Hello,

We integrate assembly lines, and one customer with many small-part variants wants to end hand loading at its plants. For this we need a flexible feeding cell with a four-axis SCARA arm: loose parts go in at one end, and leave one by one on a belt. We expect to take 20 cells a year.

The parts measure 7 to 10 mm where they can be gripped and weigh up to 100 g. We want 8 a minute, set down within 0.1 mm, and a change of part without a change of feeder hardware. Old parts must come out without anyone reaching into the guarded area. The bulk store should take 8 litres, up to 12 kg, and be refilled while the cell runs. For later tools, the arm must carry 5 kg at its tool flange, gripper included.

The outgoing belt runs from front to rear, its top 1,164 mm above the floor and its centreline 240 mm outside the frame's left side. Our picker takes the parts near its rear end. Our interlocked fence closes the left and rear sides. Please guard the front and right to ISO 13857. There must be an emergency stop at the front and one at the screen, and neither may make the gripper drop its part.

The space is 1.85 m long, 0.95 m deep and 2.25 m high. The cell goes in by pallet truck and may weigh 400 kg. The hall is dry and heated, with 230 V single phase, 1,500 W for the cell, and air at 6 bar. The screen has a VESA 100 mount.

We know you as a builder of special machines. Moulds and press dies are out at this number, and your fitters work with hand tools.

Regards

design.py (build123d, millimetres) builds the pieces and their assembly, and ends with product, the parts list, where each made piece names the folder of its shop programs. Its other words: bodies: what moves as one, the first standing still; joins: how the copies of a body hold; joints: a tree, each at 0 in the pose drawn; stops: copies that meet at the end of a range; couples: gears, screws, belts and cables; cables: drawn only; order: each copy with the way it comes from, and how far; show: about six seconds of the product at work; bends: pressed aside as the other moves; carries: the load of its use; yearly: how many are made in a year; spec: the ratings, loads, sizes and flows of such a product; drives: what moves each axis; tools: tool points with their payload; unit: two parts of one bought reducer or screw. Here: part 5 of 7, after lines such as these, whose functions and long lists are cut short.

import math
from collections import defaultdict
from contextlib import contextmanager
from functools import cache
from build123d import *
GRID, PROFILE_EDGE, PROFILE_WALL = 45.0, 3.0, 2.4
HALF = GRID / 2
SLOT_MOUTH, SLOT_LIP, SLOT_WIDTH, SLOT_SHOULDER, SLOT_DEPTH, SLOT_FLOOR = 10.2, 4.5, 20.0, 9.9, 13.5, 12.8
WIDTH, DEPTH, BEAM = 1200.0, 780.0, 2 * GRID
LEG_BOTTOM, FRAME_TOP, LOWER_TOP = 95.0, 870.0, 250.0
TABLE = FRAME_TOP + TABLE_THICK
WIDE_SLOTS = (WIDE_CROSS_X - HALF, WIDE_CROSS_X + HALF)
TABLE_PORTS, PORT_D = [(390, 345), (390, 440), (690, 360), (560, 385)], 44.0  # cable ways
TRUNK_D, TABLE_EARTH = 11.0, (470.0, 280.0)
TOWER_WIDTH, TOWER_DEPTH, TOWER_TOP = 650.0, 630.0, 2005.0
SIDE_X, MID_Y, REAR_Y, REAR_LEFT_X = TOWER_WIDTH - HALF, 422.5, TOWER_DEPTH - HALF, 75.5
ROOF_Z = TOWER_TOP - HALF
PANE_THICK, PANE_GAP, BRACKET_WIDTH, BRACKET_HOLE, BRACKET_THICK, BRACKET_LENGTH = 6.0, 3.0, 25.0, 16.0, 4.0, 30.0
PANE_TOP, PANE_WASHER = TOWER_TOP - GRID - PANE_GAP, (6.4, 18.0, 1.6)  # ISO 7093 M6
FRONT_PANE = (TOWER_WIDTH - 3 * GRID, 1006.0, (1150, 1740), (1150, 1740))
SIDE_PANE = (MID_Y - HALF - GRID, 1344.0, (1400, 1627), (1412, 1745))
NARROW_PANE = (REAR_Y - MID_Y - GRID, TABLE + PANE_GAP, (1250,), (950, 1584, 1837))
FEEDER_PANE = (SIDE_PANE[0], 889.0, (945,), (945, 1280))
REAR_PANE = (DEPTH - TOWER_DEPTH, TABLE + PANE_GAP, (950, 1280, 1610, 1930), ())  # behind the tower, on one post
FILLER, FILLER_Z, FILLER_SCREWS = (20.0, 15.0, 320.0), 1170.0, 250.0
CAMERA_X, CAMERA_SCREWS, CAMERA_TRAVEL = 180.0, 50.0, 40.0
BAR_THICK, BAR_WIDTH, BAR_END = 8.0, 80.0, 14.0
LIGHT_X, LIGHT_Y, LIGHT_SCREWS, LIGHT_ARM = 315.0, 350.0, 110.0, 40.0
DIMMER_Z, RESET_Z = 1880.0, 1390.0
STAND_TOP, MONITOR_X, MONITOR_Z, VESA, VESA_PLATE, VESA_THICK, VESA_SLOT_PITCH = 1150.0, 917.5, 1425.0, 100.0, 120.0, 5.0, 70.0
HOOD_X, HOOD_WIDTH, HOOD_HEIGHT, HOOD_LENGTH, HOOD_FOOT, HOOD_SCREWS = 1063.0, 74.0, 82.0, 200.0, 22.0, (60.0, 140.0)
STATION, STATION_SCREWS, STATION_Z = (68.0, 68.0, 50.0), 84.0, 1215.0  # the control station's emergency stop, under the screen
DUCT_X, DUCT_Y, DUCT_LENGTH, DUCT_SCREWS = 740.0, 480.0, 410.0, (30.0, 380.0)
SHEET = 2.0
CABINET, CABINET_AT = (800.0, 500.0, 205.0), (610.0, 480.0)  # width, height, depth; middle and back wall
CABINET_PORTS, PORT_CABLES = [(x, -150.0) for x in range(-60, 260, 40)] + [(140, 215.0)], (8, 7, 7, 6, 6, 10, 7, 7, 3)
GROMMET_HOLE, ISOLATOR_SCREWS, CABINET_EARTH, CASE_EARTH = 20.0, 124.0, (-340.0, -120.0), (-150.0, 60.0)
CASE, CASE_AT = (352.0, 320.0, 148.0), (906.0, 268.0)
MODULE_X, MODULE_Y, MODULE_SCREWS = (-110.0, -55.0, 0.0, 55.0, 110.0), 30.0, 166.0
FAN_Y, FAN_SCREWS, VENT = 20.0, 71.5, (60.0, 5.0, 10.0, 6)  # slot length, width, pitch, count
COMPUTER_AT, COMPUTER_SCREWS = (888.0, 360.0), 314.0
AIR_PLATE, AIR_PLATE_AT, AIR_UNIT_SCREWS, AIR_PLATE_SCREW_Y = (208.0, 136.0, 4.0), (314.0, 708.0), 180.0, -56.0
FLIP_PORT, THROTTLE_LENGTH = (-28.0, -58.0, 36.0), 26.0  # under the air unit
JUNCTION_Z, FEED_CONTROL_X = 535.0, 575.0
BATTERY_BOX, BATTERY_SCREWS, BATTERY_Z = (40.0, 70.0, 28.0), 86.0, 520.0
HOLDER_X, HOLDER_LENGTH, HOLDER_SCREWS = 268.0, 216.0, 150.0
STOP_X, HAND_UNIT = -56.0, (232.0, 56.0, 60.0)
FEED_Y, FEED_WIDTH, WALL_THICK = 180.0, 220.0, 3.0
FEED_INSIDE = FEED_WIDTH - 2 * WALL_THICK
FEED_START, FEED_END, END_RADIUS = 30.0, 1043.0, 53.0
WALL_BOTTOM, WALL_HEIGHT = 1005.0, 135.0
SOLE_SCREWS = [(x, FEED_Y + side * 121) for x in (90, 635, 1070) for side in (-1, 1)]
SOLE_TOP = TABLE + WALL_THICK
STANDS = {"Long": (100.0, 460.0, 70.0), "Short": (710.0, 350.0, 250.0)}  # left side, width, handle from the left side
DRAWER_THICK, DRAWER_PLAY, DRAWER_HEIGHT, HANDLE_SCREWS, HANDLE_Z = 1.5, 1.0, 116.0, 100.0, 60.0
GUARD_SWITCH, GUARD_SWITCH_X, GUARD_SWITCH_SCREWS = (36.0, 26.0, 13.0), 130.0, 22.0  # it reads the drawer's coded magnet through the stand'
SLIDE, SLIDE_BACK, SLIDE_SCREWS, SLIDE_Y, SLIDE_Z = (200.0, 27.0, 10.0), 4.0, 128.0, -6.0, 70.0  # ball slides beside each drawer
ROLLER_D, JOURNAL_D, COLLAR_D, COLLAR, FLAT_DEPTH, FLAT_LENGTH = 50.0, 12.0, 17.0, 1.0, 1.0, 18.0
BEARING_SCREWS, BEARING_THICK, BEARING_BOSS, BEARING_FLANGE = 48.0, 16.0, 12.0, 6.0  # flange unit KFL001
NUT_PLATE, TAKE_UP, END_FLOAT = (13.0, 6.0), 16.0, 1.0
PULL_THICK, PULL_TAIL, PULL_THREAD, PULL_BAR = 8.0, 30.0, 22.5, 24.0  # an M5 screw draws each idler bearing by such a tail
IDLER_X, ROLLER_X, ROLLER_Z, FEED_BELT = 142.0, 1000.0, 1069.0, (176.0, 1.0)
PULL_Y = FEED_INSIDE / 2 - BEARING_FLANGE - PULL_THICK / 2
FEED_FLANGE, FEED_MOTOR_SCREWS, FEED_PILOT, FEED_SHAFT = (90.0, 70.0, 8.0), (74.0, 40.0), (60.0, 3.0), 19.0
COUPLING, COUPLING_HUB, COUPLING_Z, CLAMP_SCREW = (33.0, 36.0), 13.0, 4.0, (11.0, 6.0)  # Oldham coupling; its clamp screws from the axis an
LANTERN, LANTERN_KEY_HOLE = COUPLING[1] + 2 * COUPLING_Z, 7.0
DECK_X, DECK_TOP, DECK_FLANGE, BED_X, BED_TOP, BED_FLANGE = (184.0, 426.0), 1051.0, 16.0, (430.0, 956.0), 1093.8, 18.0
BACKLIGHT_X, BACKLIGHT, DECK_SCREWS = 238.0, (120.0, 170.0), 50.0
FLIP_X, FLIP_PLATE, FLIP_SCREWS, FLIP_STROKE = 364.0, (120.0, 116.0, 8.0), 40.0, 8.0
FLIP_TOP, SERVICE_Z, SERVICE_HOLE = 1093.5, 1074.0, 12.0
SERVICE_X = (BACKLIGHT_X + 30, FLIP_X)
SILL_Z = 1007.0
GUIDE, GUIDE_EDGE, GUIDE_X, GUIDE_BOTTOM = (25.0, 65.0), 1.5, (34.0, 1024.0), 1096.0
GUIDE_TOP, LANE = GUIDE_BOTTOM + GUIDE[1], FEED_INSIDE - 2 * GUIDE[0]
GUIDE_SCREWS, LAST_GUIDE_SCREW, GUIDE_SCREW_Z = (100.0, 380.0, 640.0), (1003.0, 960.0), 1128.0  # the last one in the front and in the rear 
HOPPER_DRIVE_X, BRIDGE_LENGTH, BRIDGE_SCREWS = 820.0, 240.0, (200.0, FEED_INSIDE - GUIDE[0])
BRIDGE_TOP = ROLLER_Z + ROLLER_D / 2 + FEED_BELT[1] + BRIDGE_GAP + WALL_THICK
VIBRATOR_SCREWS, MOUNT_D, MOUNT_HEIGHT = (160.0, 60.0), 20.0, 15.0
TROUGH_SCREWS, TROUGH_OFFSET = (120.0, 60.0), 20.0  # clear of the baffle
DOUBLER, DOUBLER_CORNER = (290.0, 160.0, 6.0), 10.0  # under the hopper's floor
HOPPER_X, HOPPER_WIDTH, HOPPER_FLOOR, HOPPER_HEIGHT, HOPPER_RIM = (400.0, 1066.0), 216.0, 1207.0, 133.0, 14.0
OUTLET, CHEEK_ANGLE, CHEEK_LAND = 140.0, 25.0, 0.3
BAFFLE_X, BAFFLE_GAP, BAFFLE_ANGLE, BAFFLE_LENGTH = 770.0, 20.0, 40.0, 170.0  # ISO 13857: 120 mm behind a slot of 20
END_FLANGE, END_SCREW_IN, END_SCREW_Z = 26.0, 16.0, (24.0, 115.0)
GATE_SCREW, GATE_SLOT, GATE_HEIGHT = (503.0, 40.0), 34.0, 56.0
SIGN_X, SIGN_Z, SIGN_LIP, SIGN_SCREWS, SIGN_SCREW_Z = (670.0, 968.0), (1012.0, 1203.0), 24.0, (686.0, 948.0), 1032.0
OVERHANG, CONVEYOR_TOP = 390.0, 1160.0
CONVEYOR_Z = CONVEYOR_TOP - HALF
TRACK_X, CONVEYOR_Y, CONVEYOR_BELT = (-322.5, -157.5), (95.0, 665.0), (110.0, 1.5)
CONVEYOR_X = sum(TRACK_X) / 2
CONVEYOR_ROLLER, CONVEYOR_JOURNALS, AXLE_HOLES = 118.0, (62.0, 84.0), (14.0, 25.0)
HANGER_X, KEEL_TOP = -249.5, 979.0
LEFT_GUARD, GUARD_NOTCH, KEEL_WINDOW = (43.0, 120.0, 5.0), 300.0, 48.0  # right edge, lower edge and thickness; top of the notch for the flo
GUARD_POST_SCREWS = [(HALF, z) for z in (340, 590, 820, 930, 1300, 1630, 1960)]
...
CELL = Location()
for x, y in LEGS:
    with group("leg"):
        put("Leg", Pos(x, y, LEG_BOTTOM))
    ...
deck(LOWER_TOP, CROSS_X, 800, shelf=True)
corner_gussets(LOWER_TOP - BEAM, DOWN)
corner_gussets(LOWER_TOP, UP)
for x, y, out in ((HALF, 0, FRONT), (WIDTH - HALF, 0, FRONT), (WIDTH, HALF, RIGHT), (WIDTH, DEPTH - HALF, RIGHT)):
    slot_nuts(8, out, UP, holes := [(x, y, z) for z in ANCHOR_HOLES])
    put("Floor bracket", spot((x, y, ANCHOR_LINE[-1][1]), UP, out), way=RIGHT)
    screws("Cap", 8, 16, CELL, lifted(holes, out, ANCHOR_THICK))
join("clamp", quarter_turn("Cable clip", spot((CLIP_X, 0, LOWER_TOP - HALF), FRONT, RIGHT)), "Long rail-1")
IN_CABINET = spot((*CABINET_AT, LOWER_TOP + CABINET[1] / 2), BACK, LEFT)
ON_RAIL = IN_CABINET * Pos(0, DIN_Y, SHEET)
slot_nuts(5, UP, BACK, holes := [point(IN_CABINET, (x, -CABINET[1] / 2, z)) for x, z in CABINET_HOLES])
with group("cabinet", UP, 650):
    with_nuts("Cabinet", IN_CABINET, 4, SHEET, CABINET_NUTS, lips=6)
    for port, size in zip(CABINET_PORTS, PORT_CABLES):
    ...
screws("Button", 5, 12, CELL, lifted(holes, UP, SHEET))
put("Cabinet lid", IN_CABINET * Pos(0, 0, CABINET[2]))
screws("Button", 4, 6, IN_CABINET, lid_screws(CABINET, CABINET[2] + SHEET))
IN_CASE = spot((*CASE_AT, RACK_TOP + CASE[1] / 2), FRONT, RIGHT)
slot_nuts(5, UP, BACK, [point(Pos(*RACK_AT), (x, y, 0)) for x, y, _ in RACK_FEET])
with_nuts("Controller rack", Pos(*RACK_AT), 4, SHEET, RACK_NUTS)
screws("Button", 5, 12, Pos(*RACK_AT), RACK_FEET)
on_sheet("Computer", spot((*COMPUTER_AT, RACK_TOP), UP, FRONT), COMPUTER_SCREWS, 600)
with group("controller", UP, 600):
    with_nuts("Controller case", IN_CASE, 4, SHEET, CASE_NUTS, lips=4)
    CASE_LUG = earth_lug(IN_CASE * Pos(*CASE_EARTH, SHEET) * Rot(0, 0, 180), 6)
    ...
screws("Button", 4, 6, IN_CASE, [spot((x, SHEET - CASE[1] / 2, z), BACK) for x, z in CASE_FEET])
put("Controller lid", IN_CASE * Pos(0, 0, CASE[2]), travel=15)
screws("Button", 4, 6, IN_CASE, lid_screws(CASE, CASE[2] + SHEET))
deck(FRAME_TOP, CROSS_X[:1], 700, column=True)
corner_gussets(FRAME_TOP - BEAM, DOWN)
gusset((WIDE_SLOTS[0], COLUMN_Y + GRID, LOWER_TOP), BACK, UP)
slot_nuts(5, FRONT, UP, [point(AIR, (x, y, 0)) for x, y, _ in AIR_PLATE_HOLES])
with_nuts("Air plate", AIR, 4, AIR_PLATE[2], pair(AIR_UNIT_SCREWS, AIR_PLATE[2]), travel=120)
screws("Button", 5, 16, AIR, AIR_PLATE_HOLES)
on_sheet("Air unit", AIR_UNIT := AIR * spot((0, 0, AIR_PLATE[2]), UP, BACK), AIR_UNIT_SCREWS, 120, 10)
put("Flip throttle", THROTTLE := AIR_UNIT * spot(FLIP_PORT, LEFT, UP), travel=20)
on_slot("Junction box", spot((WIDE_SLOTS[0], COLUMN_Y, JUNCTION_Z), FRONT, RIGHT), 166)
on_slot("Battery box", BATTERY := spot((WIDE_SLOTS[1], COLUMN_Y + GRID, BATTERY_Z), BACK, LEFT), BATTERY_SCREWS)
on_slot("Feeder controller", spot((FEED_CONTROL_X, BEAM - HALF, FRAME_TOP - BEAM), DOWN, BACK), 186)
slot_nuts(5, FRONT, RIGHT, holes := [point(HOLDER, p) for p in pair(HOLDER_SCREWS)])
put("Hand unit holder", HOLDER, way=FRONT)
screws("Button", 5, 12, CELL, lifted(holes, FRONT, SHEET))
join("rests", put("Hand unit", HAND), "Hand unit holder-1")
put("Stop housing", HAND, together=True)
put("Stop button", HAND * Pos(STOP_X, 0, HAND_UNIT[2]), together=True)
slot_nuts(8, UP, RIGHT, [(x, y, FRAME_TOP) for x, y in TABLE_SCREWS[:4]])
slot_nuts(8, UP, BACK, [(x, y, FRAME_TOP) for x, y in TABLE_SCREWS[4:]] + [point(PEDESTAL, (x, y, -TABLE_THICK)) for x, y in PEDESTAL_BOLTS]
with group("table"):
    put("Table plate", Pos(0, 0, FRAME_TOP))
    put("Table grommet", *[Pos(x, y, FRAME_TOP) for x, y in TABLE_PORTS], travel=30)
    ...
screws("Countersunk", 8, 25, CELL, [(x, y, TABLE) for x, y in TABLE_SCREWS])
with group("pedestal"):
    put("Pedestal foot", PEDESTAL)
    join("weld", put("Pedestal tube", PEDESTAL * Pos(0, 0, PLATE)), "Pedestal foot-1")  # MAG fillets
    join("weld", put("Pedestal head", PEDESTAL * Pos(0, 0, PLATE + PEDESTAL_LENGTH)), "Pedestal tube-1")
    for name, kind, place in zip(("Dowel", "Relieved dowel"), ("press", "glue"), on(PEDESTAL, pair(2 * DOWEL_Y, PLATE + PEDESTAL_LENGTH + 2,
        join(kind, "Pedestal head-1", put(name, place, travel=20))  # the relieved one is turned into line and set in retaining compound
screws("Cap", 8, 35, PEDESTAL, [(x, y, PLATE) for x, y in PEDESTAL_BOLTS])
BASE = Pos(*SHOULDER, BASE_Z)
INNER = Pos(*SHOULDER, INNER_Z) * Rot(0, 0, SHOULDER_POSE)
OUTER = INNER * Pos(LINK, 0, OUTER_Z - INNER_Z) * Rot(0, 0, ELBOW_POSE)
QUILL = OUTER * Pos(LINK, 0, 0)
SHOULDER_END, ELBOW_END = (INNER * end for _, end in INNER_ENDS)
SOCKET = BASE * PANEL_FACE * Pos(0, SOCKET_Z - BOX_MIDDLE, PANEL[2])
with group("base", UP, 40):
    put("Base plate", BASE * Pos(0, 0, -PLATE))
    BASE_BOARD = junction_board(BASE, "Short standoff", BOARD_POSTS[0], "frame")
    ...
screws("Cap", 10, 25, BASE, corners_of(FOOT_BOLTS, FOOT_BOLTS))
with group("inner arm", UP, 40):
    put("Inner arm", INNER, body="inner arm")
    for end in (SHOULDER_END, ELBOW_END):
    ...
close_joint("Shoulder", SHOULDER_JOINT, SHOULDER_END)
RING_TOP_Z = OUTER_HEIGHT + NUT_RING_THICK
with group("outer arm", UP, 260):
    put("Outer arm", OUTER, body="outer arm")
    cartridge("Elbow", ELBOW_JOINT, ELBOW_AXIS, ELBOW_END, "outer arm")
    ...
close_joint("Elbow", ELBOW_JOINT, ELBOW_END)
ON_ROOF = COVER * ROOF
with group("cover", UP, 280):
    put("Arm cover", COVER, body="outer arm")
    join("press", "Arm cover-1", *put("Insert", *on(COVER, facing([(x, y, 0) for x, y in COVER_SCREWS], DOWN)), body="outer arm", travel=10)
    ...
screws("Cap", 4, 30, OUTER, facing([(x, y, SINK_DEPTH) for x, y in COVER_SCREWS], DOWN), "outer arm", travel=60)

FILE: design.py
# The lines' loops come out through the roof's window and are plugged into the panel there; so it is also the first to come off
with group("top panel", heading(ON_ROOF), 100):
    put("Top panel", panel := ON_ROOF * Pos(TOP_PANEL_X, 0, 0), body="outer arm")
    put("Air union", ON_ROOF * Pos(*AIR_PORT, TOP_PANEL[2]), body="outer arm", travel=30)
    put("Brake button", button := ON_ROOF * Pos(*BRAKE_BUTTON, TOP_PANEL[2]), body="outer arm", travel=30)
    put("Button plug", button * Pos(0, 0, -BUTTON_BACK), body="outer arm", together=True)
    put("User plug", ON_ROOF * Pos(*USER_SOCKET, TOP_PANEL[2]), body="outer arm", travel=20)
    put("Inner plug", ON_ROOF * Pos(*USER_SOCKET, 0), body="outer arm", way=DOWN, travel=20)
screws("Button", 4, 10, panel, pair(TOP_PANEL_SCREWS, TOP_PANEL[2], True), "outer arm")
join("tie", put("Strap", OUTER, body="outer arm", in_place="tied"), "Outer arm-1")
put("Stop collar", QUILL * Pos(0, 0, STOP_COLLAR_Z), body="quill", travel=70)
dog_screws(QUILL, STOP_SET_Z)
TOOL = QUILL * Pos(0, 0, QUILL_Z[0] - TOOL_SEAT)
with group("tool", DOWN, 40):
    put("Gripper", TOOL, body="quill")
    jaws = {body: TOOL * Pos(0, 0, -GRIPPER_HEIGHT) * Rot(0, 0, turn) for body, turn in (("jaw", 0), ("second jaw", 180))}
    for body, jaw in jaws.items():
        put("Gripper jaw", jaw, body=body, together=True)
    put("Hose nipple", *on(TOOL, GRIPPER_PORTS), body="quill", travel=20)
    with group("flange", UP, 30):
        flange = put("Tool flange", TOOL, body="quill")
        join("press", flange, put("Tool dowel", TOOL * Pos(*TOOL_DOWEL_AT, -TOOL_DOWEL[1] / 2), body="quill", way=DOWN, travel=20))
        join("glue", flange, put("Bumper", TOOL * Pos(0, 0, TOOL_HUB[1]), body="quill", travel=20))
    screws("Cap", 3, 12, TOOL, pair(TOOL_SCREWS, TOOL_DISC[1]), "quill")
    for body, jaw in jaws.items():
        with group(f"{body} finger", heading(jaw, RIGHT), 30):
            finger = put("Finger", root := jaw * Pos(JAW_OUT, 0, 0), body=body)
            tip = root * spot((FINGER_FACE, 0, FINGER_PAD / 2 - FINGER_LENGTH), LEFT, UP)
            join("glue", finger, put("Finger pad", tip, body=body, travel=20))  # rubber-toughened cyanoacrylate
        screws("Cap", 3, 12, jaw, [spot((JAW_OUT + FINGER[1][0], 0, -JAW_DROP / 2), RIGHT)], body)
dog_screws(TOOL, TOOL_SET_Z)

# ---------------------------------------------------------------- feeder
FEEDER = Pos(0, FEED_Y, 0)
SIDES = [(-1, FRONT), (1, BACK)]


def through_walls(d, length, xs, z, width=FEED_WIDTH, body="frame"):
    for side, way in SIDES:
        screws("Button", d, length, FEEDER, facing([(x, side * width / 2, z) for x in xs], way), body)


def flange_bearing(seat, roller_copy, body, way):
    put("Flange bearing", seat, way=way, travel=50)
    join("glue", roller_copy, put("Flange bearing ring", seat * Pos(0, 0, 1), body=body, together=True))


def feeder_roller(name, x, body, plate, thick):
    with group(body, UP, 120):
        roller_copy = put(name, FEEDER * spot((x, 0, ROLLER_Z), BACK, LEFT), body=body)
        for side, way in SIDES:
            flange_bearing(FEEDER * spot((x, side * FEED_INSIDE / 2, ROLLER_Z), (0, -side, 0), RIGHT), roller_copy, body, DOWN)
            middle = side * (FEED_INSIDE / 2 - BEARING_FLANGE - thick / 2)
            put(plate, FEEDER * spot((x, middle + thick / 2, ROLLER_Z), FRONT, RIGHT), path=[[0, 0, -40]])
    through_walls(6, 16, [x + dx for dx, _, _ in pair(BEARING_SCREWS)], ROLLER_Z)


FEED_LANTERN = FEEDER * spot((ROLLER_X, FEED_WIDTH / 2, ROLLER_Z), BACK, LEFT)
FEED_MOTOR = FEED_LANTERN * Pos(0, 0, LANTERN)
with group("feeder", RIGHT, 1200):
    put("Feeder sole", FEEDER * Pos(0, 0, TABLE))
    stands = [put(f"{size} stand", FEEDER * Pos(left + width / 2, FEED_WIDTH / 2, SOLE_TOP)) for size, (left, width, _) in STANDS.items()]
    join("weld", "Feeder sole-1", *stands)  # TIG throughout
    with group("feeder body"):
        with_nuts("Rear wall", FEEDER * spot((0, FEED_WIDTH / 2, WALL_BOTTOM), FRONT, RIGHT), 5, WALL_THICK, MOTOR_NUTS)
        ties = [put("Feeder deck", FEEDER * Pos(0, 0, DECK_TOP - SHEET)), put("Feeder bed", FEEDER * Pos(0, 0, BED_TOP), way=FRONT),
                put("Return chute", chute := FEEDER * Pos(0, 0, WALL_BOTTOM), way=FRONT), put("Pull bar", chute * PULL_BAR_SEAT),
                put("Roller guard", FEEDER * Pos(FEED_END, 0, WALL_BOTTOM + END_RADIUS), way=FRONT)]
        with_nuts("Front wall", FEEDER * spot((0, -FEED_INSIDE / 2, WALL_BOTTOM), FRONT, RIGHT), 5, WALL_THICK, SIGN_NUTS)
    for wall in ("Rear wall-1", "Front wall-1"):
        join("weld", wall, *ties, *stands)
    join("weld", "Front wall-1", put("Guard sill", FEEDER * Pos(0, 0, SILL_Z), way=FRONT))
    for size, stand_copy in zip(STANDS, stands):
        wall = places[f"{size} stand"][0]
        join("glue", stand_copy, put("Catch magnet", wall * spot((0, 0, DRAWER_PLAY + HANDLE_Z), BACK), travel=20))
        put("Drawer switch", wall * GUARD_SWITCH_SEAT, travel=20)
        screws("Countersunk", 3, 10, wall, GUARD_SWITCH_HOLES)
    put("Wall grommet", *on(FEEDER, facing([(x, FEED_INSIDE / 2, SERVICE_Z) for x in SERVICE_X], BACK)), travel=20)
    put("Backlight", FEEDER * Pos(BACKLIGHT_X, 0, DECK_TOP), travel=110)
    put("Flip cylinder", flip := FEEDER * Pos(FLIP_X, 0, DECK_TOP), travel=110)
    put("Flip yoke", flip, body="flip plate", together=True)
    screws("Button", 4, 8, FEEDER * Pos(0, 0, DECK_TOP - SHEET), facing(DECK_HOLES, DOWN))
    put("Flip plate", flip * Pos(0, 0, YOKE_TOP), body="flip plate")
    screws("Countersunk", 4, 12, flip, pair(FLIP_SCREWS, YOKE_TOP + FLIP_PLATE[2]), "flip plate")
    feeder_roller("Feed roller", ROLLER_X, "feed roller", "Nut plate", NUT_PLATE[1])
    feeder_roller("Feed idler", IDLER_X, "feed idler", "Take up plate", PULL_THICK)
    screws("Cap", 5, 45, chute * PULL_BAR_SEAT, pair(2 * PULL_Y, PULL_THICK))
    put("Feeder belt", FEEDER * spot((IDLER_X, 0, ROLLER_Z), FRONT, RIGHT), in_place="threaded")  # spliced with the idler slack, before the guides go in
    put("Belt guide", *[FEEDER * Pos(0, side * (FEED_INSIDE - GUIDE[0]) / 2, GUIDE_BOTTOM) for side, _ in SIDES])
    for (side, way), last in zip(SIDES, LAST_GUIDE_SCREW):
        screws("Button", 6, 16, FEEDER, facing([(x, side * FEED_WIDTH / 2, GUIDE_SCREW_Z) for x in (*GUIDE_SCREWS, last)], way))
    with group("hopper drive"):
        put("Vibrator", vibrator := FEEDER * Pos(HOPPER_DRIVE_X, 0, BRIDGE_TOP + MOUNT_HEIGHT))
        put("Vibrator table", vibrator, body="hopper", together=True)
        put("Rubber mount", *on(vibrator, corners_of(*VIBRATOR_SCREWS, -MOUNT_HEIGHT)), way=DOWN, travel=20)
        put("Hopper bridge", bridge := FEEDER * Pos(HOPPER_DRIVE_X, 0, GUIDE_TOP), way=DOWN)
        screws("Button", 6, 8, vibrator, facing(corners_of(*VIBRATOR_SCREWS, -MOUNT_HEIGHT - WALL_THICK), DOWN))
    screws("Button", 6, 12, bridge, corners_of(*BRIDGE_SCREWS, WALL_THICK))
    put("Sign", sign := FEEDER * Pos(0, -FEED_WIDTH / 2, SIGN_Z[0]), way=FRONT)
    screws("Button", 5, 8, sign, facing([(x, -SHEET, SIGN_SCREW_Z - SIGN_Z[0]) for x in SIGN_SCREWS], FRONT))
screws("Button", 6, 12, CELL, [(x, y, SOLE_TOP) for x, y in SOLE_SCREWS])
coupling = put("Feed coupling", FEED_LANTERN * Pos(0, 0, COUPLING_Z), body="feed roller", travel=30)
with group("feed motor", BACK, 50):
    put("Motor lantern", FEED_LANTERN)
    put("Feed motor", FEED_MOTOR, travel=30)
    hub = put("Feed motor hub", FEED_MOTOR * Rot(180, 0, 0), body="feed roller", together=True)
join("clamp", coupling, "Feed roller-1", hub)
screws("Cap", 5, 60, FEED_MOTOR, corners_of(*FEED_MOTOR_SCREWS, FEED_FLANGE[2]), travel=200)
HOPPER = FEEDER * Pos(0, 0, HOPPER_FLOOR)
with group("hopper", UP, 60):
    put("Hopper", HOPPER, body="hopper")
    join("weld", "Hopper-1", put("Hopper doubler", HOPPER * Pos(HOPPER_DRIVE_X, 0, -DOUBLER[2]), body="hopper", way=DOWN, travel=20))  # TIG stitches all round
    for name, (side, _) in zip(("Front cheek", "Rear cheek"), SIDES):
        place = HOPPER * spot((HOPPER_X[0], side * OUTLET / 2, SHEET), polar(1, side * CHEEK_ANGLE - 90), polar(1, side * CHEEK_ANGLE))
        join("weld", "Hopper-1", put(name, place, body="hopper", way=BACK, travel=140))
    baffle = HOPPER * Pos(BAFFLE_X, 0, SHEET + BAFFLE_GAP) * Rot(0, BAFFLE_ANGLE, 0) * Rot(0, 0, 180)
    join("weld", "Hopper-1", put("Hopper baffle", baffle, body="hopper", travel=160))
    with_nuts("Hopper end", HOPPER * Pos(HOPPER_X[1], 0, 0), 4, SHEET, insert_nuts(END_SCREW_Z), "hopper", RIGHT)
    for z in END_SCREW_Z:
        through_walls(4, 6, [HOPPER_X[1] - END_SCREW_IN], HOPPER_FLOOR + z, HOPPER_WIDTH, "hopper")
    with_nuts("Hopper gate", HOPPER * Pos(GATE_SCREW[0] + END_SCREW_IN, 0, GATE_SCREW[1]), 4, SHEET, insert_nuts([0]), "hopper", travel=120)
    through_walls(4, 6, GATE_SCREW[:1], HOPPER_FLOOR + GATE_SCREW[1], HOPPER_WIDTH, "hopper")
screws("Button", 6, 16, HOPPER, corners_of(*TROUGH_SCREWS, SHEET, HOPPER_DRIVE_X + TROUGH_OFFSET), "hopper")

for size, sizes in STANDS.items():
    tray, body = FEEDER * Pos(sizes[0] + sizes[1] / 2, -WALL_THICK / 2, SOLE_TOP + DRAWER_PLAY), f"{size.lower()} drawer"
    with group(body, FRONT, 320):
        drawer_copy = put(f"{size} drawer", tray, body=body)
        for name, x in (("Catch striker", 0), ("Drawer magnet", GUARD_SWITCH_X)):
            join("glue", drawer_copy, put(name, tray * spot((x, DRAWER_DEPTH / 2 - DRAWER_THICK, HANDLE_Z), FRONT), body=body, travel=20))
        put("Handle", tray * spot((sizes[2] - sizes[1] / 2, -DRAWER_DEPTH / 2, HANDLE_Z), UP, LEFT), body=body, way=BACK)
        screws("Button", 5, 12, tray, facing(handle_holes(sizes), BACK), body)
        for side, _ in SIDES:
            track = tray * spot((side * (sizes[1] / 2 - WALL_THICK), SLIDE_Y + WALL_THICK / 2, SLIDE_Z), (-side, 0, 0), BACK)
            put("Slide runner", track, body=body, way=DOWN, travel=20)
            put("Slide track", track, together=True)
        for k in (0, 1):
            screws("Button", 4, 6, tray, drawer_holes(sizes)[k::2], body)
    for k in (0, 1):
        screws("Button", 4, 6, tray, slide_holes(sizes[1], SLIDE_Y + WALL_THICK / 2, SLIDE_Z)[k::2])

# ---------------------------------------------------------------- posts
for name, x, y in (("Front left post", HALF, HALF), ("Rear left post", REAR_LEFT_X, REAR_Y), ("Conveyor post", HALF, DEPTH - HALF), ("Stand post", WIDTH - HALF, MID_Y)):
    put(name, Pos(x, y, TABLE))
with group("post", FRONT, 80):
    put("Front right post", Pos(TOWER_WIDTH - GRID, HALF, TABLE))
    filler = spot((SIDE_X, GRID, FILLER_Z), BACK, LEFT)
    slot_nuts(5, BACK, UP, [point(filler, p) for p in pair(FILLER_SCREWS, 0, True)])
    put("Post filler", filler)
    screws("Countersunk", 5, 25, filler, pair(FILLER_SCREWS, FILLER[1], True))
for (x, y), way in TABLE_GUSSETS:
    gusset((x, y, TABLE), way, UP, on_table=True)


def hang_pane(name, sizes, corner, run, out, *path):
    """On steel brackets on the slots of its first and its second post."""
    middle = spot((*corner, sizes[1]), out, run)
    aside = heading(middle, (0, 0, 60))
    for x, y in pane_holes(*sizes):
        first = x == BRACKET_HOLE
        seat = middle * spot((0 if first else sizes[0], y, 0), RIGHT if first else LEFT, BACK if first else FRONT)
        quarter_turn("Slot nut M6", seat, aside)
        put("Pane bracket", seat, path=[heading(seat, (0, 0, 20)), aside])
        screws("Button", 6, 16, seat, [(0, 0, BRACKET_THICK)], path=[heading(seat, (0, 0, 44)), aside])  # over the bracket's leg
    put(name, middle * Pos(0, 0, BRACKET_WIDTH / 2), **({"path": list(path)} if path else {"travel": 12}))
    seats = on(middle, [(x, y, BRACKET_WIDTH / 2 + PANE_THICK) for x, y in pane_holes(*sizes)])
    put("Pane washer", *seats, travel=20)
    screws("Button", 6, 20, CELL, [seat * Pos(0, 0, PANE_WASHER[2]) for seat in seats])


hang_pane("Feeder pane", FEEDER_PANE, (SIDE_X, GRID), BACK, RIGHT, [16, 0, 0], [0, DEPTH, 0])

# ---------------------------------------------------------------- conveyor
DRIVE = spot((TRACK_X[1] + HALF, CONVEYOR_Y[0], DRIVE_Z), RIGHT, BACK)
DRIVE_PULLEY = CONVEYOR_ROLLER / 2 + CONVEYOR_JOURNALS[1] - (TRACK_X[1] + HALF - CONVEYOR_X) - PULLEY_WIDTH - 7
ENDS, BELT_END = (HALF, DEPTH - HALF), spot((CONVEYOR_X, END_STOP_Y, CONVEYOR_TOP), FRONT, RIGHT)
with group("conveyor", UP, 900):
    with group("track"):
        for name, y, body in zip(("Conveyor roller", "Conveyor idler"), CONVEYOR_Y, ("conveyor roller", "conveyor idler")):
            put(name, spot((CONVEYOR_X, y, CONVEYOR_Z), RIGHT, BACK), body=body, together=body == "conveyor idler")
        for x, out in zip(TRACK_X, (LEFT, RIGHT)):
            bolted_bar("Track rail", spot((x, GRID, CONVEYOR_Z), BACK, LEFT), DEPTH - 2 * GRID, out, 110)
            for y, name in zip(CONVEYOR_Y, ("Conveyor roller", "Conveyor idler")):
                seat = spot((x + out[0] * HALF, y, CONVEYOR_Z), out, BACK)
                slot_nuts(6, out, BACK, [point(seat, p) for p in pair(BEARING_SCREWS)])
                flange_bearing(seat, f"{name}-1", name.lower(), UP)
                front, rear = pair(BEARING_SCREWS, BEARING_FLANGE)
                screws("Cap", 6, 16, seat, [front, rear] if name == "Conveyor roller" else [front])
            put("Take up link", link := seat * spot(rear, UP, LEFT), travel=20)
            screws("Cap", 6, 25, link, [(0, 0, PULL_THICK)])
        bed = Pos(CONVEYOR_X, sum(CONVEYOR_Y) / 2, CONVEYOR_TOP)
        slot_nuts(5, UP, BACK, holes := [point(bed, p) for p in corners_of(TRACK_X[1] - TRACK_X[0], SLIDER_SCREWS)])
        put("Slider bed", bed)
        screws("Button", 5, 12, CELL, lifted(holes, UP, SHEET))
        put("Conveyor belt", spot((CONVEYOR_X, CONVEYOR_Y[0], CONVEYOR_Z), RIGHT, BACK), in_place="threaded")
        slot_nuts(5, UP, BACK, [(x, END_STOP_Y + END_STOP[2] / 2, CONVEYOR_TOP) for x in TRACK_X])
        put("End stop", BELT_END, way=BACK)
        screws("Cap", 5, 45, BELT_END, END_STOP_HOLES)
        put("Part sensor", sensor := BELT_END * Pos(*SENSOR_AT), travel=20)
        screws("Cap", 3, 16, sensor, pair(SENSOR_SCREWS, SENSOR[2]))
    for y in ENDS:
        bolted_bar("Outrigger", spot((-OVERHANG, y, CONVEYOR_Z), RIGHT, BACK), OVERHANG, RIGHT, 310, ends=(1,))
    screws("Cap", 5, 60, CELL, facing([(x, DEPTH - SLOT_DEPTH, CONVEYOR_Z) for x in PULL_X], BACK))
    with group("keel", LEFT, 200):
        put("Keel", spot((HANGER_X, 0, KEEL_TOP - HALF), BACK, LEFT))
        for y, way in zip(ENDS, (FRONT, BACK)):
            bolted_bar("Hanger", Pos(HANGER_X, y, KEEL_TOP), CONVEYOR_TOP - GRID - KEEL_TOP, way, 60)
    holes = [point(DRIVE, (x, CONVEYOR_Z - DRIVE_Z, 0)) for x in DRIVE_SLOT_Y]
    slot_nuts(5, RIGHT, BACK, holes)
    with group("conveyor drive", RIGHT, 120):
        put("Drive plate", DRIVE)
        put("Worm box", DRIVE, way=DOWN, travel=60)
        put("Conveyor motor", DRIVE, together=True)
        put("Worm box shaft", DRIVE, body="conveyor motor", together=True)
        screws("Button", 5, 12, DRIVE, corners_of(DRIVE_SCREWS, DRIVE_SCREWS, DRIVE_PLATE_THICK))
    screws("Button", 5, 16, CELL, lifted(holes, RIGHT, DRIVE_PLATE_THICK))
    for y, body in ((0, "conveyor motor"), (CONVEYOR_Z - DRIVE_Z, "conveyor roller")):
        put("Drive pulley", pulley := DRIVE * Pos(0, y, DRIVE_PULLEY), body=body, travel=30)
        screws("Set", 4, 6, pulley, [spot((JOURNAL_D / 2 - FLAT_DEPTH + 6, 0, HUB_SCREW_Z), RIGHT)], body)
    put("Drive belt", DRIVE * spot((0, 0, DRIVE_PULLEY + PULLEY_WIDTH / 2), UP, BACK), in_place="threaded")
    put("Belt shield", DRIVE * Pos(0, 0, DRIVE_PLATE_THICK), travel=50)
    screws("Button", 4, 10, DRIVE, pair(SHIELD_SCREWS, DRIVE_PLATE_THICK + 5))
    on_slot("Sensor box", spot((HANGER_X - HALF, HALF, 1042), LEFT, FRONT), 72)
    for y, way in zip(ENDS, (FRONT, BACK)):
        join("press", put("Pale end cap", spot((-OVERHANG, y, CONVEYOR_Z), LEFT, UP), travel=20), f"Outrigger-{ENDS.index(y) + 1}")
        join("press", put("End cap", spot((HANGER_X, y + way[1] * HALF, KEEL_TOP - HALF), way, UP), travel=20), "Keel-1")

# ---------------------------------------------------------------- monitor stand
MONITOR = spot((MONITOR_X, MID_Y + HALF, MONITOR_Z), BACK, LEFT)
HOOD = Pos(HOOD_X, MID_Y - HALF, STAND_TOP)
put("Cable duct", Pos(DUCT_X, DUCT_Y, TABLE))
screws("Button", 6, 12, CELL, [(DUCT_X + x, DUCT_Y, TABLE + 2) for x in DUCT_SCREWS])
with group("stand", UP, 950):
    put("Stand beam", beam := spot((TOWER_WIDTH, MID_Y, STAND_TOP - HALF), RIGHT, BACK))
    bolted_bar("Monitor post", Pos(MONITOR_X, MID_Y, STAND_TOP), 0, RIGHT, 300, ends=(0,))
    central_bolts(beam, WIDTH - GRID - TOWER_WIDTH)
gusset((WIDTH - GRID, MID_Y, STAND_TOP - GRID), LEFT, DOWN)
slot_nuts(5, UP, RIGHT, [point(HOOD, (x, y, 0)) for x, y, _ in HOOD_FEET])
with group("hood"):
    put("Supply hood", HOOD)
    put("Monitor supply", HOOD * Pos(0, 0, HOOD_HEIGHT - SHEET), way=DOWN, travel=100)
    screws("Button", 4, 8, HOOD, [(0, y, HOOD_HEIGHT) for y in HOOD_SCREWS])
screws("Button", 5, 12, HOOD, HOOD_FEET)
slot_nuts(6, BACK, UP, [point(MONITOR, p) for p in pair(VESA_SLOT_PITCH, 0, True)])
put("Monitor plate", MONITOR)
screws("Countersunk", 6, 16, MONITOR, pair(VESA_SLOT_PITCH, VESA_THICK, True))
put("Monitor", MONITOR * Pos(0, 0, VESA_THICK))
screws("Button", 4, 12, MONITOR, facing(corners_of(VESA, VESA), DOWN))
STOP_STATION = spot((MONITOR_X, MID_Y + HALF, STATION_Z), BACK, LEFT)
slot_nuts(5, BACK, UP, [point(STOP_STATION, p) for p in pair(STATION_SCREWS, 0, True)])
put("Stop station", STOP_STATION, travel=20)
put("Station button", STOP_STATION * Pos(0, 0, STATION[2]), together=True)
screws("Cap", 5, 16, STOP_STATION, pair(STATION_SCREWS, EAR, True))

# ---------------------------------------------------------------- roof, camera and panes
# The left and rear sides are open to the line, whose fence closes them and whose door switches go to the safety relay
bolted_bar("Front roof rail", spot((GRID, HALF, ROOF_Z), RIGHT, BACK), FRONT_PANE[0])
bolted_bar("Side roof rail", spot((SIDE_X, GRID, ROOF_Z), BACK, LEFT), SIDE_PANE[0])
bolted_bar("Short roof rail", spot((SIDE_X, MID_Y + HALF, ROOF_Z), BACK, LEFT), NARROW_PANE[0], ends=(1,))
gusset((SIDE_X, MID_Y + HALF, TOWER_TOP - GRID), BACK, DOWN)  # the side roof rail leaves no way for a key at this end
bolted_bar("Rear roof rail", spot((REAR_LEFT_X + HALF, REAR_Y, ROOF_Z), RIGHT, BACK), SIDE_X - REAR_LEFT_X - GRID)
gusset((GRID, HALF, TOWER_TOP - GRID), RIGHT, DOWN)
gusset((REAR_LEFT_X + HALF, REAR_Y, TOWER_TOP - GRID), RIGHT, DOWN)
for name, top in (("Front left post", TOWER_TOP), ("Front right post", TOWER_TOP), ("Middle post", TOWER_TOP), ("Rear right post", TOWER_TOP), ("Rear left post", TOWER_TOP),
                  ("Conveyor post", CONVEYOR_TOP), ("Stand post", STAND_TOP)):
    x, y, _ = point(places[name][0])
    join("press", put("Wide end cap" if name == "Front right post" else "End cap", Pos(x, y, top), travel=20), f"{name}-1")
BAR = Pos(CAMERA_X, 0, TOWER_TOP)
slot_nuts(8, UP, RIGHT, holes := [point(BAR, (0, y, 0)) for y in (HALF, REAR_Y)])
with group("camera bar", UP, 120):
    put("Camera bar", BAR)
    for name, place, pitch in (("Camera", Pos(CAMERA_X, FEED_Y, TOWER_TOP), CAMERA_SCREWS), ("Top light", Pos(LIGHT_X, LIGHT_Y, TOWER_TOP), LIGHT_SCREWS)):
        put(name, place, way=DOWN)
        screws("Button", 6, 16, place, pair(pitch, BAR_THICK))
screws("Button", 8, 20, CELL, lifted(holes, UP, BAR_THICK))
on_slot("Dimmer", spot((SIDE_X - HALF, MID_Y, DIMMER_Z), LEFT, FRONT), 102)
on_slot("Reset box", spot((TOWER_WIDTH, REAR_Y, RESET_Z), RIGHT, BACK), 116)
hang_pane("Front pane", FRONT_PANE, (GRID, HALF), RIGHT, FRONT)
hang_pane("Side pane", SIDE_PANE, (SIDE_X, GRID), BACK, RIGHT)
hang_pane("Narrow pane", NARROW_PANE, (SIDE_X, MID_Y + HALF), BACK, RIGHT)
hang_pane("Rear pane", REAR_PANE, (SIDE_X, TOWER_DEPTH), BACK, RIGHT)
slot_nuts(6, FRONT, UP, [(x, 0, z) for x, z in GUARD_POST_SCREWS])
slot_nuts(6, FRONT, RIGHT, [(x, 0, z) for x, z in GUARD_RAIL_SCREWS])
put("Left guard", spot((0, 0, LEFT_GUARD[1]), FRONT, RIGHT))
screws("Button", 6, 16, CELL, lifted([(x, 0, z) for x, z in GUARD_POST_SCREWS + GUARD_RAIL_SCREWS], FRONT, LEFT_GUARD[2]))

# ================================================================ cables and hoses
cables = []
# A sheathed cable is drawn as one line, whatever its number of cores
BLACK_LEAD, GREY_LEAD, ORANGE_LEAD, YELLOW_LEAD, EARTH_LEAD, BLUE_HOSE = "black rubber", "#a9adb0 plastic", "#d9731e plastic", "#c9b44a plastic", "#8fae2c plastic", "#3f7fc4 plastic"
PHASES, PAIR, BOTH_PLUS = ("red plastic", "white plastic", "black plastic"), ("red plastic", "black plastic"), ("red plastic", "red plastic")


def cable(d, finish, *legs, bend=4):
    """Each leg is a body, a place and the corners of the way in that place; bend: the radius in diameters. Several finishes: single cores that fill d."""
    corners = [(body, point(place, p)) for body, place, points in legs for p in points]
    line = [(body, p, way) for (body, _), arc in zip(corners, bends_of([p for _, p in corners], bend * d)) for p, way in arc]
    line = line[:1] + [after for before, after in zip(line, line[1:]) if (after[1] - before[1]).length > 0.5]
    cores = [finish] if isinstance(finish, str) else finish
    core_d = {1: d, 2: 0.48 * d, 3: 0.45 * d}[len(cores)]
    for k, colour in enumerate(cores):
        side, through = Plane((0, 0, 0), z_dir=line[0][2]).x_dir, []
        for body, p, way in line:
            side = (side - way * side.dot(way)).normalized()
            offset = side.rotate(Axis((0, 0, 0), way), 360 * k / len(cores)) * (d - core_d) / 2
            through.append([body, [round(v, 2) for v in p + offset], [round(v, 4) for v in way]])
        cables.append({"d": round(core_d, 1), "finish": colour, "through": through})


def run(d, finish, *points, bend=8):
    cable(d, finish, ("frame", CELL, points), bend=bend)


# ---------------------------------------------------------------- the arm's harness
# Each line is a loose bunch of fine-stranded ETFE cores, laid untwisted at mid-range and tied at both ends of each joint; the contacts go into their plugs after threading.
# The lines to the cover lie in service loops above the elbow: the top panel lifts 100 mm, and there they unplug from its back.
HARNESS_R, HARNESS_Z, CORE_D, HOSE_D, LEAD_D = 4.2, 77.0, 3.5, 4.0, 2.5
SOCKET_X, PLUG_TOP, LUG_Y = BOX_FACE + PANEL[2] - SOCKET_BACK, BOARD[2] + 6, 25.5
TUBE_FOOT, TUBE_HEAD = BASE_SEAT - SHOULDER_JOINT["length"] - TUBE_TAIL, OUTER_SEAT + ELBOW_JOINT["length"] + TUBE_TAIL
BASE_PLUGS = [(x, y, BOARD_POSTS[0] + PLUG_TOP) for x, y in BOARD_PLUGS]
ARM_PLUGS = [(BOARD_X + x, y, RING_TOP_Z + BOARD_POSTS[1] + PLUG_TOP) for x, y in BOARD_PLUGS]
SHOULDER_CAP, ELBOW_CAP = BASE_SEAT - SHOULDER_JOINT["length"] - CAP_THICK, OUTER_SEAT + ELBOW_JOINT["length"] + CAP_THICK
LIFT_LUG, ROLL_LUG = (OUTER_HEIGHT + MOTOR_PLATE[2] + motor[1] for motor in (LIFT_MOTOR, ROLL_MOTOR))


def over(p, z):
    return (p[0], p[1], z)


def under_roof(x, y, z):
    return point(Pos(0, 0, OUTER_HEIGHT) * ROOF, (x, y, z))


def in_bundle(angle, r=HARNESS_R):
    """A cable's place in the bundle, seen from the base, the inner arm and the outer arm."""
    return [polar(r, angle + turn) for turn in (SHOULDER_POSE + ELBOW_POSE, ELBOW_POSE, 0)]


def harness(d, finish, angle, rise, *onward, source=None, r=HARNESS_R):
    """From the base's socket through both hollow shafts, which give it room to twist."""
    low, mid, high = in_bundle(angle, r)
    start = [source, over(source, 38), over(low, 66)] if source else [(SOCKET_X, low[1], HARNESS_Z + low[0]), over(low, HARNESS_Z + low[0])]
    far = (LINK + mid[0], mid[1])
    cable(d, finish, ("frame", BASE, [*start, over(low, TUBE_FOOT + 2)]),
          ("inner arm", INNER, [over(mid, PILOT + WEB - 2), over(mid, HARNESS_HIGH - mid[0]), over(far, HARNESS_HIGH - HARNESS_FALL - mid[0]), over(far, INNER_HEIGHT - PILOT - WEB + 2)]),
          ("outer arm", OUTER, [over(high, TUBE_HEAD - 2), over(high, rise), *onward]), bend=3.3)


harness(CORE_D, PHASES, 0, 130, (-LEAD_R, 0, 130), (-LEAD_R, 0, ELBOW_CAP + STATOR_PLUG_Z[1]), r=0)  # elbow motor
harness(CORE_D, ORANGE_LEAD, 300, LIFT_LUG, (42, -LUG_Y, LIFT_LUG), (LIFT_X - 8, -LUG_Y, LIFT_LUG))  # lift motor and brake
harness(CORE_D, ORANGE_LEAD, 240, 128, (4, -30, 128), (48, -LUG_Y, ROLL_LUG), (ROLL_X - 8, -LUG_Y, ROLL_LUG))  # roll motor
harness(CORE_D, GREY_LEAD, 120, 128, (0, 34.5, 128), (168, 34.5, 121), over(ARM_PLUGS[3], 121), ARM_PLUGS[3], source=BASE_PLUGS[1])  # encoders
OUTLET_X = USER_SOCKET[0] + INNER_PLUG[0] / 2
harness(CORE_D, GREY_LEAD, 0, 142, (4, -30, 142), (44, -30, 142), under_roof(46, USER_SOCKET[1], PLUG_OUTLET), under_roof(OUTLET_X, USER_SOCKET[1], PLUG_OUTLET))  # user lines
harness(HOSE_D, BLUE_HOSE, 60, 137, (36, 6, 137), (36, 34, 137), (-22, 31, 137), under_roof(*AIR_PORT, -34), under_roof(*AIR_PORT, TOP_PANEL[2] - UNION_END))  # air

# Earth goes from the socket to the base, on to the inner arm, from there to the outer arm, and on to the lift and roll motors
EARTH_D, (low, mid, high), web = 2.0, in_bundle(180), PILOT + WEB
BARREL_Y, BARREL_Z = LUG_BARREL[1:]


def to_inner_lug(x):
    return [(x, mid[1], web - 2), (x, mid[1], web + 14), (x, -28, web + 10), (INNER_EARTH[0], -28, web + 6), (INNER_EARTH[0], -BARREL_Y, web + BARREL_Z)]


def from_lug(x, out=11.0):
    return [(x, BARREL_Y, BARREL_Z), (x, BARREL_Y + out, BARREL_Z)]


cable(EARTH_D, EARTH_LEAD, ("frame", BASE_LUG, from_lug(1.1)), ("frame", BASE, [(BASE_EARTH[0] + 1.1, 12, 82), (SOCKET_X, 12, 82)]))
cable(EARTH_D, EARTH_LEAD, ("frame", BASE_LUG, from_lug(-1.1)), ("frame", BASE, [(BASE_EARTH[0] - 1.1, 18, 44), over(low, 68), over(low, TUBE_FOOT + 2)]),
      ("inner arm", SHOULDER_END, to_inner_lug(mid[0])))
cable(EARTH_D, EARTH_LEAD, ("inner arm", ELBOW_END, to_inner_lug(-mid[0])[::-1]),
      ("outer arm", OUTER, [over(high, TUBE_HEAD - 2), over(high, 123), (-33, 20, 123)]), ("outer arm", OUTER_LUG, from_lug(0)[::-1]), bend=3.3)
for x, onward in ((-1.1, [(14, -42, 72), (LIFT_X, -40, 72), (LIFT_X, -39, LIFT_LUG), (LIFT_X, -31, LIFT_LUG)]),
                  (1.1, [(14, -42, 66), (ROLL_X, -38, 66), (ROLL_X, -LUG_Y, 80), (ROLL_X, -LUG_Y, ROLL_LUG - 6)])):
    cable(EARTH_D, EARTH_LEAD, ("outer arm", MOTOR_LUG, from_lug(x)), ("outer arm", OUTER, [(onward[0][0], MOTOR_EARTH[1] + x, onward[0][2]), *onward[1:]]), bend=3.3)
for d, finish, points in (
        (CORE_D, PHASES, [(SOCKET_X, 0, 86), (LEAD_R, 0, 86), (LEAD_R, 0, SHOULDER_CAP - STATOR_PLUG_Z[1])]),  # shoulder motor
        (CORE_D, PHASES, [(LEAD_R, 0, SHOULDER_CAP - STATOR_PLUG_Z[0]), (LEAD_R, 0, SHOULDER_CAP + CAP_THICK + 6)]),  # its stator's lead
        (CORE_D, GREY_LEAD, [(SOCKET_X, -12, 76), (36, -12, 76), over(BASE_PLUGS[3], 36), BASE_PLUGS[3]]),  # encoder lines and battery
        (LEAD_D, GREY_LEAD, [(-21, 0, 116), (-33, 0, 116), (-33, 0, 70), over(BASE_PLUGS[0], 36), BASE_PLUGS[0]])):  # shoulder encoder
    cable(d, finish, ("frame", BASE, points))
for points in (
        [polar(21, -50, 93), (30, -35.5, 93), (100, -35.5, 93), (135, -34, 118), (160, -30, 118), over(ARM_PLUGS[0], 118), ARM_PLUGS[0]],  # elbow encoder
        [(ROLL_X, LUG_Y, ROLL_LUG + 6), (ROLL_X, LUG_Y, 118), (159, 27, 118), over(ARM_PLUGS[1], 118), ARM_PLUGS[1]],  # roll encoder
        [(LIFT_X + 8, LUG_Y, LIFT_LUG), (160, LUG_Y, LIFT_LUG), over(ARM_PLUGS[2], LIFT_LUG), ARM_PLUGS[2]]):  # lift encoder
    cable(LEAD_D, GREY_LEAD, ("outer arm", OUTER, points))
cable(CORE_D, PHASES, ("outer arm", OUTER, [(-LEAD_R, 0, ELBOW_CAP + STATOR_PLUG_Z[0]), (-LEAD_R, 0, ELBOW_CAP - CAP_THICK - 6)]))  # elbow stator's lead
cable(LEAD_D, PAIR, ("outer arm", ON_ROOF, [(x, y, PLUG_OUTLET) for x, y in ((USER_SOCKET[0] - INNER_PLUG[0] / 2, USER_SOCKET[1]), (-12, USER_SOCKET[1]),
                                                                           (-12, BRAKE_BUTTON[1]), (BRAKE_BUTTON[0] - BUTTON_PLUG[0] / 2, BRAKE_BUTTON[1]))]))  # unswitched 24 V to the button
cable(LEAD_D, PAIR, ("outer arm", OUTER, [*(under_roof(BRAKE_BUTTON[0], y, PLUG_OUTLET) for y in (BRAKE_BUTTON[1] - BUTTON_PLUG[0] / 2, -30)), (-31, -18, 150), (-31, 18, 150), (0, 31, 148),
                                          (51, 28, 144), (51, -LUG_Y, 144), (LIFT_X, -LUG_Y, 144), (LIFT_X, -LUG_Y, LIFT_LUG + 6)]))  # brake release

# ---------------------------------------------------------------- loops on the arm
PANEL_TOP, PORT_TOP = TOP_PANEL[2], VALVE_HEIGHT + FITTING
cable(HOSE_D, "#7d8387 plastic", ("outer arm", ON_ROOF, [(*AIR_PORT, PANEL_TOP + UNION_END), (*AIR_PORT, 62), (-12, -4, 120), (52, -8, 126), (*VALVE_PORTS[0], 72), (*VALVE_PORTS[0], PORT_TOP)]), bend=9)
cable(HOSE_D, BLACK_LEAD, ("outer arm", ON_ROOF, [(*USER_SOCKET, PANEL_TOP + PLUG_HEIGHT), (*USER_SOCKET, 120), (VALVE_PLUG, 0, 122), (VALVE_PLUG, 0, VALVE_HEIGHT + PLUG_HEIGHT)]), bend=10)
# The loop over the quill is the slack for its stroke and its roll
for x, y in VALVE_PORTS[1:3]:
    bore = math.copysign(NIPPLE_PITCH / 2, y)
    cables.append({"d": HOSE_D, "finish": BLACK_LEAD, "through": [
        ["outer arm", point(ON_ROOF, (x, y, PORT_TOP)), heading(ON_ROOF)], ["outer arm", point(OUTER, (140, y, 256)), heading(OUTER, (-0.6, 0, 0.8))],
        ["outer arm", point(OUTER, (104, bore, 328)), heading(OUTER)], ["outer arm", point(OUTER, (146, bore, 366)), heading(OUTER, RIGHT)],
        ["quill", point(QUILL, (0, bore, QUILL_Z[1])), list(DOWN)], ["quill", point(TOOL, (0, bore, NIPPLE_HEIGHT - GRIPPER_RECESS)), list(DOWN)]]})

# ---------------------------------------------------------------- in the cabinet and the controller
WALL_Y, RAIL_Z, PORT_Z = CABINET_AT[1], point(ON_RAIL)[2], point(IN_CABINET, (*CABINET_PORTS[0], 0))[2]
PORT_X = [CABINET_AT[0] - x for x, _ in CABINET_PORTS]


def terminal(name, side, across=0.0, depth=25.0, copy=0):
    """On the top (side 1) or the underside (-1) of a device on the rail."""
    xs, (_, height, _), _, _ = RAIL_DEVICES[name]
    return (CABINET_AT[0] - xs[copy] + across, WALL_Y + depth, RAIL_Z + side * height / 2)


def link(d, finish, start, end, z):
    run(d, finish, start, over(start, z), over(end, z), end, bend=3.5)


def out_of_cabinet(start, port):
    return [start, over(start, PORT_Z + 70), (PORT_X[port], WALL_Y + 110, PORT_Z), (PORT_X[port], WALL_Y - 70, PORT_Z)]


SWITCH, EARTHED, MAINS_IN = point(IN_CABINET * ISOLATOR), point(CABINET_LUG, LUG_BARREL), terminal("Breaker", 1)
run(7, GREY_LEAD, over(SWITCH, SWITCH[2] + 4), (MAINS_IN[0], SWITCH[1], SWITCH[2] + 4), over(MAINS_IN, SWITCH[2] + 4), MAINS_IN)
run(3, EARTH_LEAD, over(SWITCH, SWITCH[2] - 5), (EARTHED[0], SWITCH[1], SWITCH[2] - 5), over(EARTHED, EARTHED[2] + 60), EARTHED)
link(7, GREY_LEAD, terminal("Breaker", -1, -8), terminal("Contactor", -1), 462)
link(7, GREY_LEAD, terminal("Contactor", 1, 0, 45), terminal("Contactor", 1, 0, 45, 1), 620)
link(7, GREY_LEAD, terminal("Breaker", -1, 8), terminal("Power supply", -1), 440)
link(13, PAIR, terminal("Power supply", 1), terminal("Terminal block", 1, 30), 652)  # single cores of 10 mm2
link(9, GREY_LEAD, terminal("Terminal block", 1, 10, 36), terminal("Safety relay", 1, 0, 55), 635)  # its 24 V, both channels, reset and dump valve
link(7, GREY_LEAD, terminal("Terminal block", 1, 60), terminal("Conveyor drive", 1), 622)  # its 24 V
link(5, GREY_LEAD, terminal("Terminal block", -1, 62, 12), terminal("Conveyor drive", -1, 0, 12), 462)  # run, reverse and fault
link(9, BOTH_PLUS, terminal("Terminal block", 1, -10, 12), terminal("Contactor", 1, 12, 12), 672)  # the feeder's and the conveyor's 24 V to the contactors, in 4 mm2
link(9, BOTH_PLUS, terminal("Contactor", -1, 12, 12), terminal("Contactor", -1, 12, 12, 1), 468)  # from one to the other
link(9, BOTH_PLUS, terminal("Terminal block", 1, -25, 36), terminal("Contactor", 1, 0, 60, 1), 690)  # and back, switched
TOP_PORT, TABLE_WIRE = point(IN_CABINET, (*CABINET_PORTS[-1], 0)), terminal("Terminal block", 1, -55)
cable(3, EARTH_LEAD, ("frame", CELL, [TABLE_WIRE, over(TABLE_WIRE, TOP_PORT[2]), (TOP_PORT[0], WALL_Y + 40, TOP_PORT[2]), (TOP_PORT[0], WALL_Y - 40, TOP_PORT[2]),
                                      (TOP_PORT[0], WALL_Y - 40, FRAME_TOP - BARREL_Z)]), ("frame", TABLE_LUG, [LUG_BARREL]), bend=6)
link(3, GREY_LEAD, terminal("Safety relay", 1), terminal("Contactor", 1, -14, copy=1), 612)
link(3, GREY_LEAD, terminal("Contactor", 1, 14, copy=1), terminal("Contactor", 1, -14), 600)
link(3, GREY_LEAD, terminal("Safety relay", 1, 0, 70), terminal("Contactor", 1, -14, 60, 1), 612)  # the feedback loop, through one mirror contact
link(3, GREY_LEAD, terminal("Contactor", -1, 14, 60, 1), terminal("Contactor", -1, -14, 60), 480)  # on through the other
link(3, GREY_LEAD, terminal("Contactor", 1, -14, 60), terminal("Safety relay", 1, 0, 85), 620)  # and back
MODULE_FOOT, PANEL_BACK = MODULE_Y - 75, 14 - CASE[0] / 2
for k, x in enumerate(MODULE_X):
    cable(7, GREY_LEAD, ("frame", IN_CASE, [(PANEL_BACK, MODULE_FOOT - 26 - 9 * k, 60), (x, MODULE_FOOT - 26 - 9 * k, 60), (x, MODULE_FOOT, 60)]), bend=3.5)
for a, b in zip(MODULE_X, MODULE_X[1:]):
    cable(4, GREY_LEAD, ("frame", IN_CASE, [(a + 10, MODULE_Y + 75, 60), (a + 10, MODULE_Y + 95, 60), (b - 10, MODULE_Y + 95, 60), (b - 10, MODULE_Y + 75, 60)]))
cable(6, GREY_LEAD, ("frame", IN_CASE, [(PANEL_BACK, MODULE_FOOT - 34, 90), (MODULE_X[-1] - 12, MODULE_FOOT - 34, 90), (MODULE_X[-1] - 12, MODULE_FOOT, 90)]))  # the cell's I/O
cable(3, EARTH_LEAD, ("frame", CASE_LUG, from_lug(0, 50)), ("frame", IN_CASE, [(CASE_EARTH[0], -6, 60), (PANEL_BACK, -6, 60)]), bend=3.5)
cable(LEAD_D, PAIR, ("frame", IN_CASE, [(160, FAN_Y - 40, 90), (160, MODULE_FOOT - 16, 90), (MODULE_X[-1], MODULE_FOOT - 16, 90), (MODULE_X[-1], MODULE_FOOT, 90)]))


# ---------------------------------------------------------------- across the cell
def through_table(port, dx, dy, above, below):
    x, y = TABLE_PORTS[port]
    return [(x + dx, y + dy, above), (x + dx, y + dy, below)]


def into_controller(plug, lead=70.0):
    x, y, z = point(IN_CASE * PLUG_WALL, (*PLUG_POINTS[plug][:2], PLUG_LENGTH))
    return [(x - lead, y, z), (x, y, z)]


def into_junction_box(z, y=80.0, out=380.0):
    return [(out, 190, z + 20), (out, y, z), (WIDE_SLOTS[0] + 42, y, z)]


def into_feeder_controller(x, z):
    return [(x, 190, z), (x, BEAM - HALF + 38, z)]


def into_computer(y, z, lead=70.0):
    return [(COMPUTER_AT[0] - 148 - lead, y, z), (COMPUTER_AT[0] - 148, y, z)]


def from_base(dx, dy):
    x, y, z = point(SOCKET, PLUG_EXIT)
    return [(x + dx, y + dy, z), (x + dx, y + dy, z - 110)]


AIR_OUT, SLOT_X = AIR_PLATE_AT[0] + 80, SIDE_X - HALF + 8
run(8, BLACK_LEAD, *out_of_cabinet(terminal("Contactor", -1, 0, 45, 1), 0), (585, 300, 310), *into_controller(5, 90))  # 230 V
run(7, GREY_LEAD, *out_of_cabinet(terminal("Safety relay", -1, 0, 45), 1), (550, 260, 290), *into_controller(4, 115))  # stop circuit and the processor's 24 V
run(6, GREY_LEAD, *out_of_cabinet(terminal("Terminal block", -1, 55, 38), 3), (600, 330, 480), *into_computer(330, 500))  # 24 V
run(6, GREY_LEAD, *out_of_cabinet(terminal("Terminal block", -1, 35, 32), 4), (540, 300, 480), (590, 210, 470), *into_controller(6, 60), bend=5)  # the cell's I/O
run(10, BLACK_LEAD, *out_of_cabinet(terminal("Terminal block", -1, 10, 32), 5), (470, 290, 350), *into_junction_box(472, out=392)[1:], bend=5)  # feeder's 24 V
run(7, GREY_LEAD, *out_of_cabinet(terminal("Terminal block", -1, -20, 32), 6), (404, 300, 400), *into_junction_box(507, 68, 404))  # lights, monitor, dump valve and sensor
run(7, YELLOW_LEAD, *out_of_cabinet(terminal("Terminal block", -1, -50, 32), 7), (362, 300, 430), *into_junction_box(532, 68, 362))  # stop circuit
run(20, BLACK_LEAD, (268, 82, JUNCTION_Z - 75), (268, 82, 385), (420, 82, 385), (424, 82, 690), (FEED_CONTROL_X - 85, 82, 690), bend=3.6)  # feeder supply in its conduit
TRUNK_TOP, TRUNK_END, FERRITE_UP = (700, 190, 780), into_controller(1, 100), 68.0
run(TRUNK_D, BLACK_LEAD, *from_base(0, -5), *through_table(1, 8, -8, 980, 790), TRUNK_TOP, *TRUNK_END, bend=4)  # arm's motors and brake
rising = (Vector(TRUNK_TOP) - Vector(TRUNK_END[0])).normalized()
put("Ferrite", spot(Vector(TRUNK_END[0]) + rising * FERRITE_UP, rising), way=UP, travel=20)
run(9, GREY_LEAD, *from_base(0, 6), *through_table(1, 9, 7, 995, 700), (520, 240, 450), *into_controller(3, 110))  # arm's encoders and user lines
BATTERY_OUT = point(BATTERY, (-BATTERY_BOX[0] / 2, -20, BATTERY_BOX[2] / 2))
run(3, BLACK_LEAD, BATTERY_OUT, (410, *BATTERY_OUT[1:]), (500, 220, 420), *[(x, y, z - 6.2) for x, y, z in into_controller(3, 110)])  # encoders' battery
run(5, GREY_LEAD, *into_controller(0, 50)[::-1], (640, 280, 560), *into_computer(300, 600, 50))  # pick coordinates
run(6, GREY_LEAD, *into_controller(2, 100)[::-1], (440, 140, 610), *into_feeder_controller(505, 665), bend=14)  # feeder handshake
run(5, GREY_LEAD, (HOLDER_X + HAND_UNIT[0] / 2 + 22, -35, 802), (445, -35, 802), (445, 36, 735), (400, 40, 598), (365, 68, 598), (WIDE_SLOTS[0] + 42, 68, 598))  # stop button
run(4, BLACK_LEAD, (384, 80, AIR_PLATE_AT[1] - 28), (384, 80, 640), (360, 88, 586), (WIDE_SLOTS[0] + 42, 88, 586))  # valves of the air unit
run(HOSE_D, BLUE_HOSE, *from_base(-8, 0), *through_table(1, -6, -13, 950, 815), (372, 330, 810), (440, 140, 770), (470, 58, 750), (450, 58, 722), (AIR_OUT, 58, 722))  # arm's air
run(6, BLUE_HOSE, (FLIP_X, FEED_Y + 35, SERVICE_Z), (FLIP_X, 335, SERVICE_Z), *through_table(0, 8, 0, 990, 780), (470, 130, 745), (478, 50, 730), (435, 50, 570), (365, 50, 550),
    point(THROTTLE, (0, 0, THROTTLE_LENGTH + 30)), point(THROTTLE, (0, 0, THROTTLE_LENGTH)))  # flip cylinder
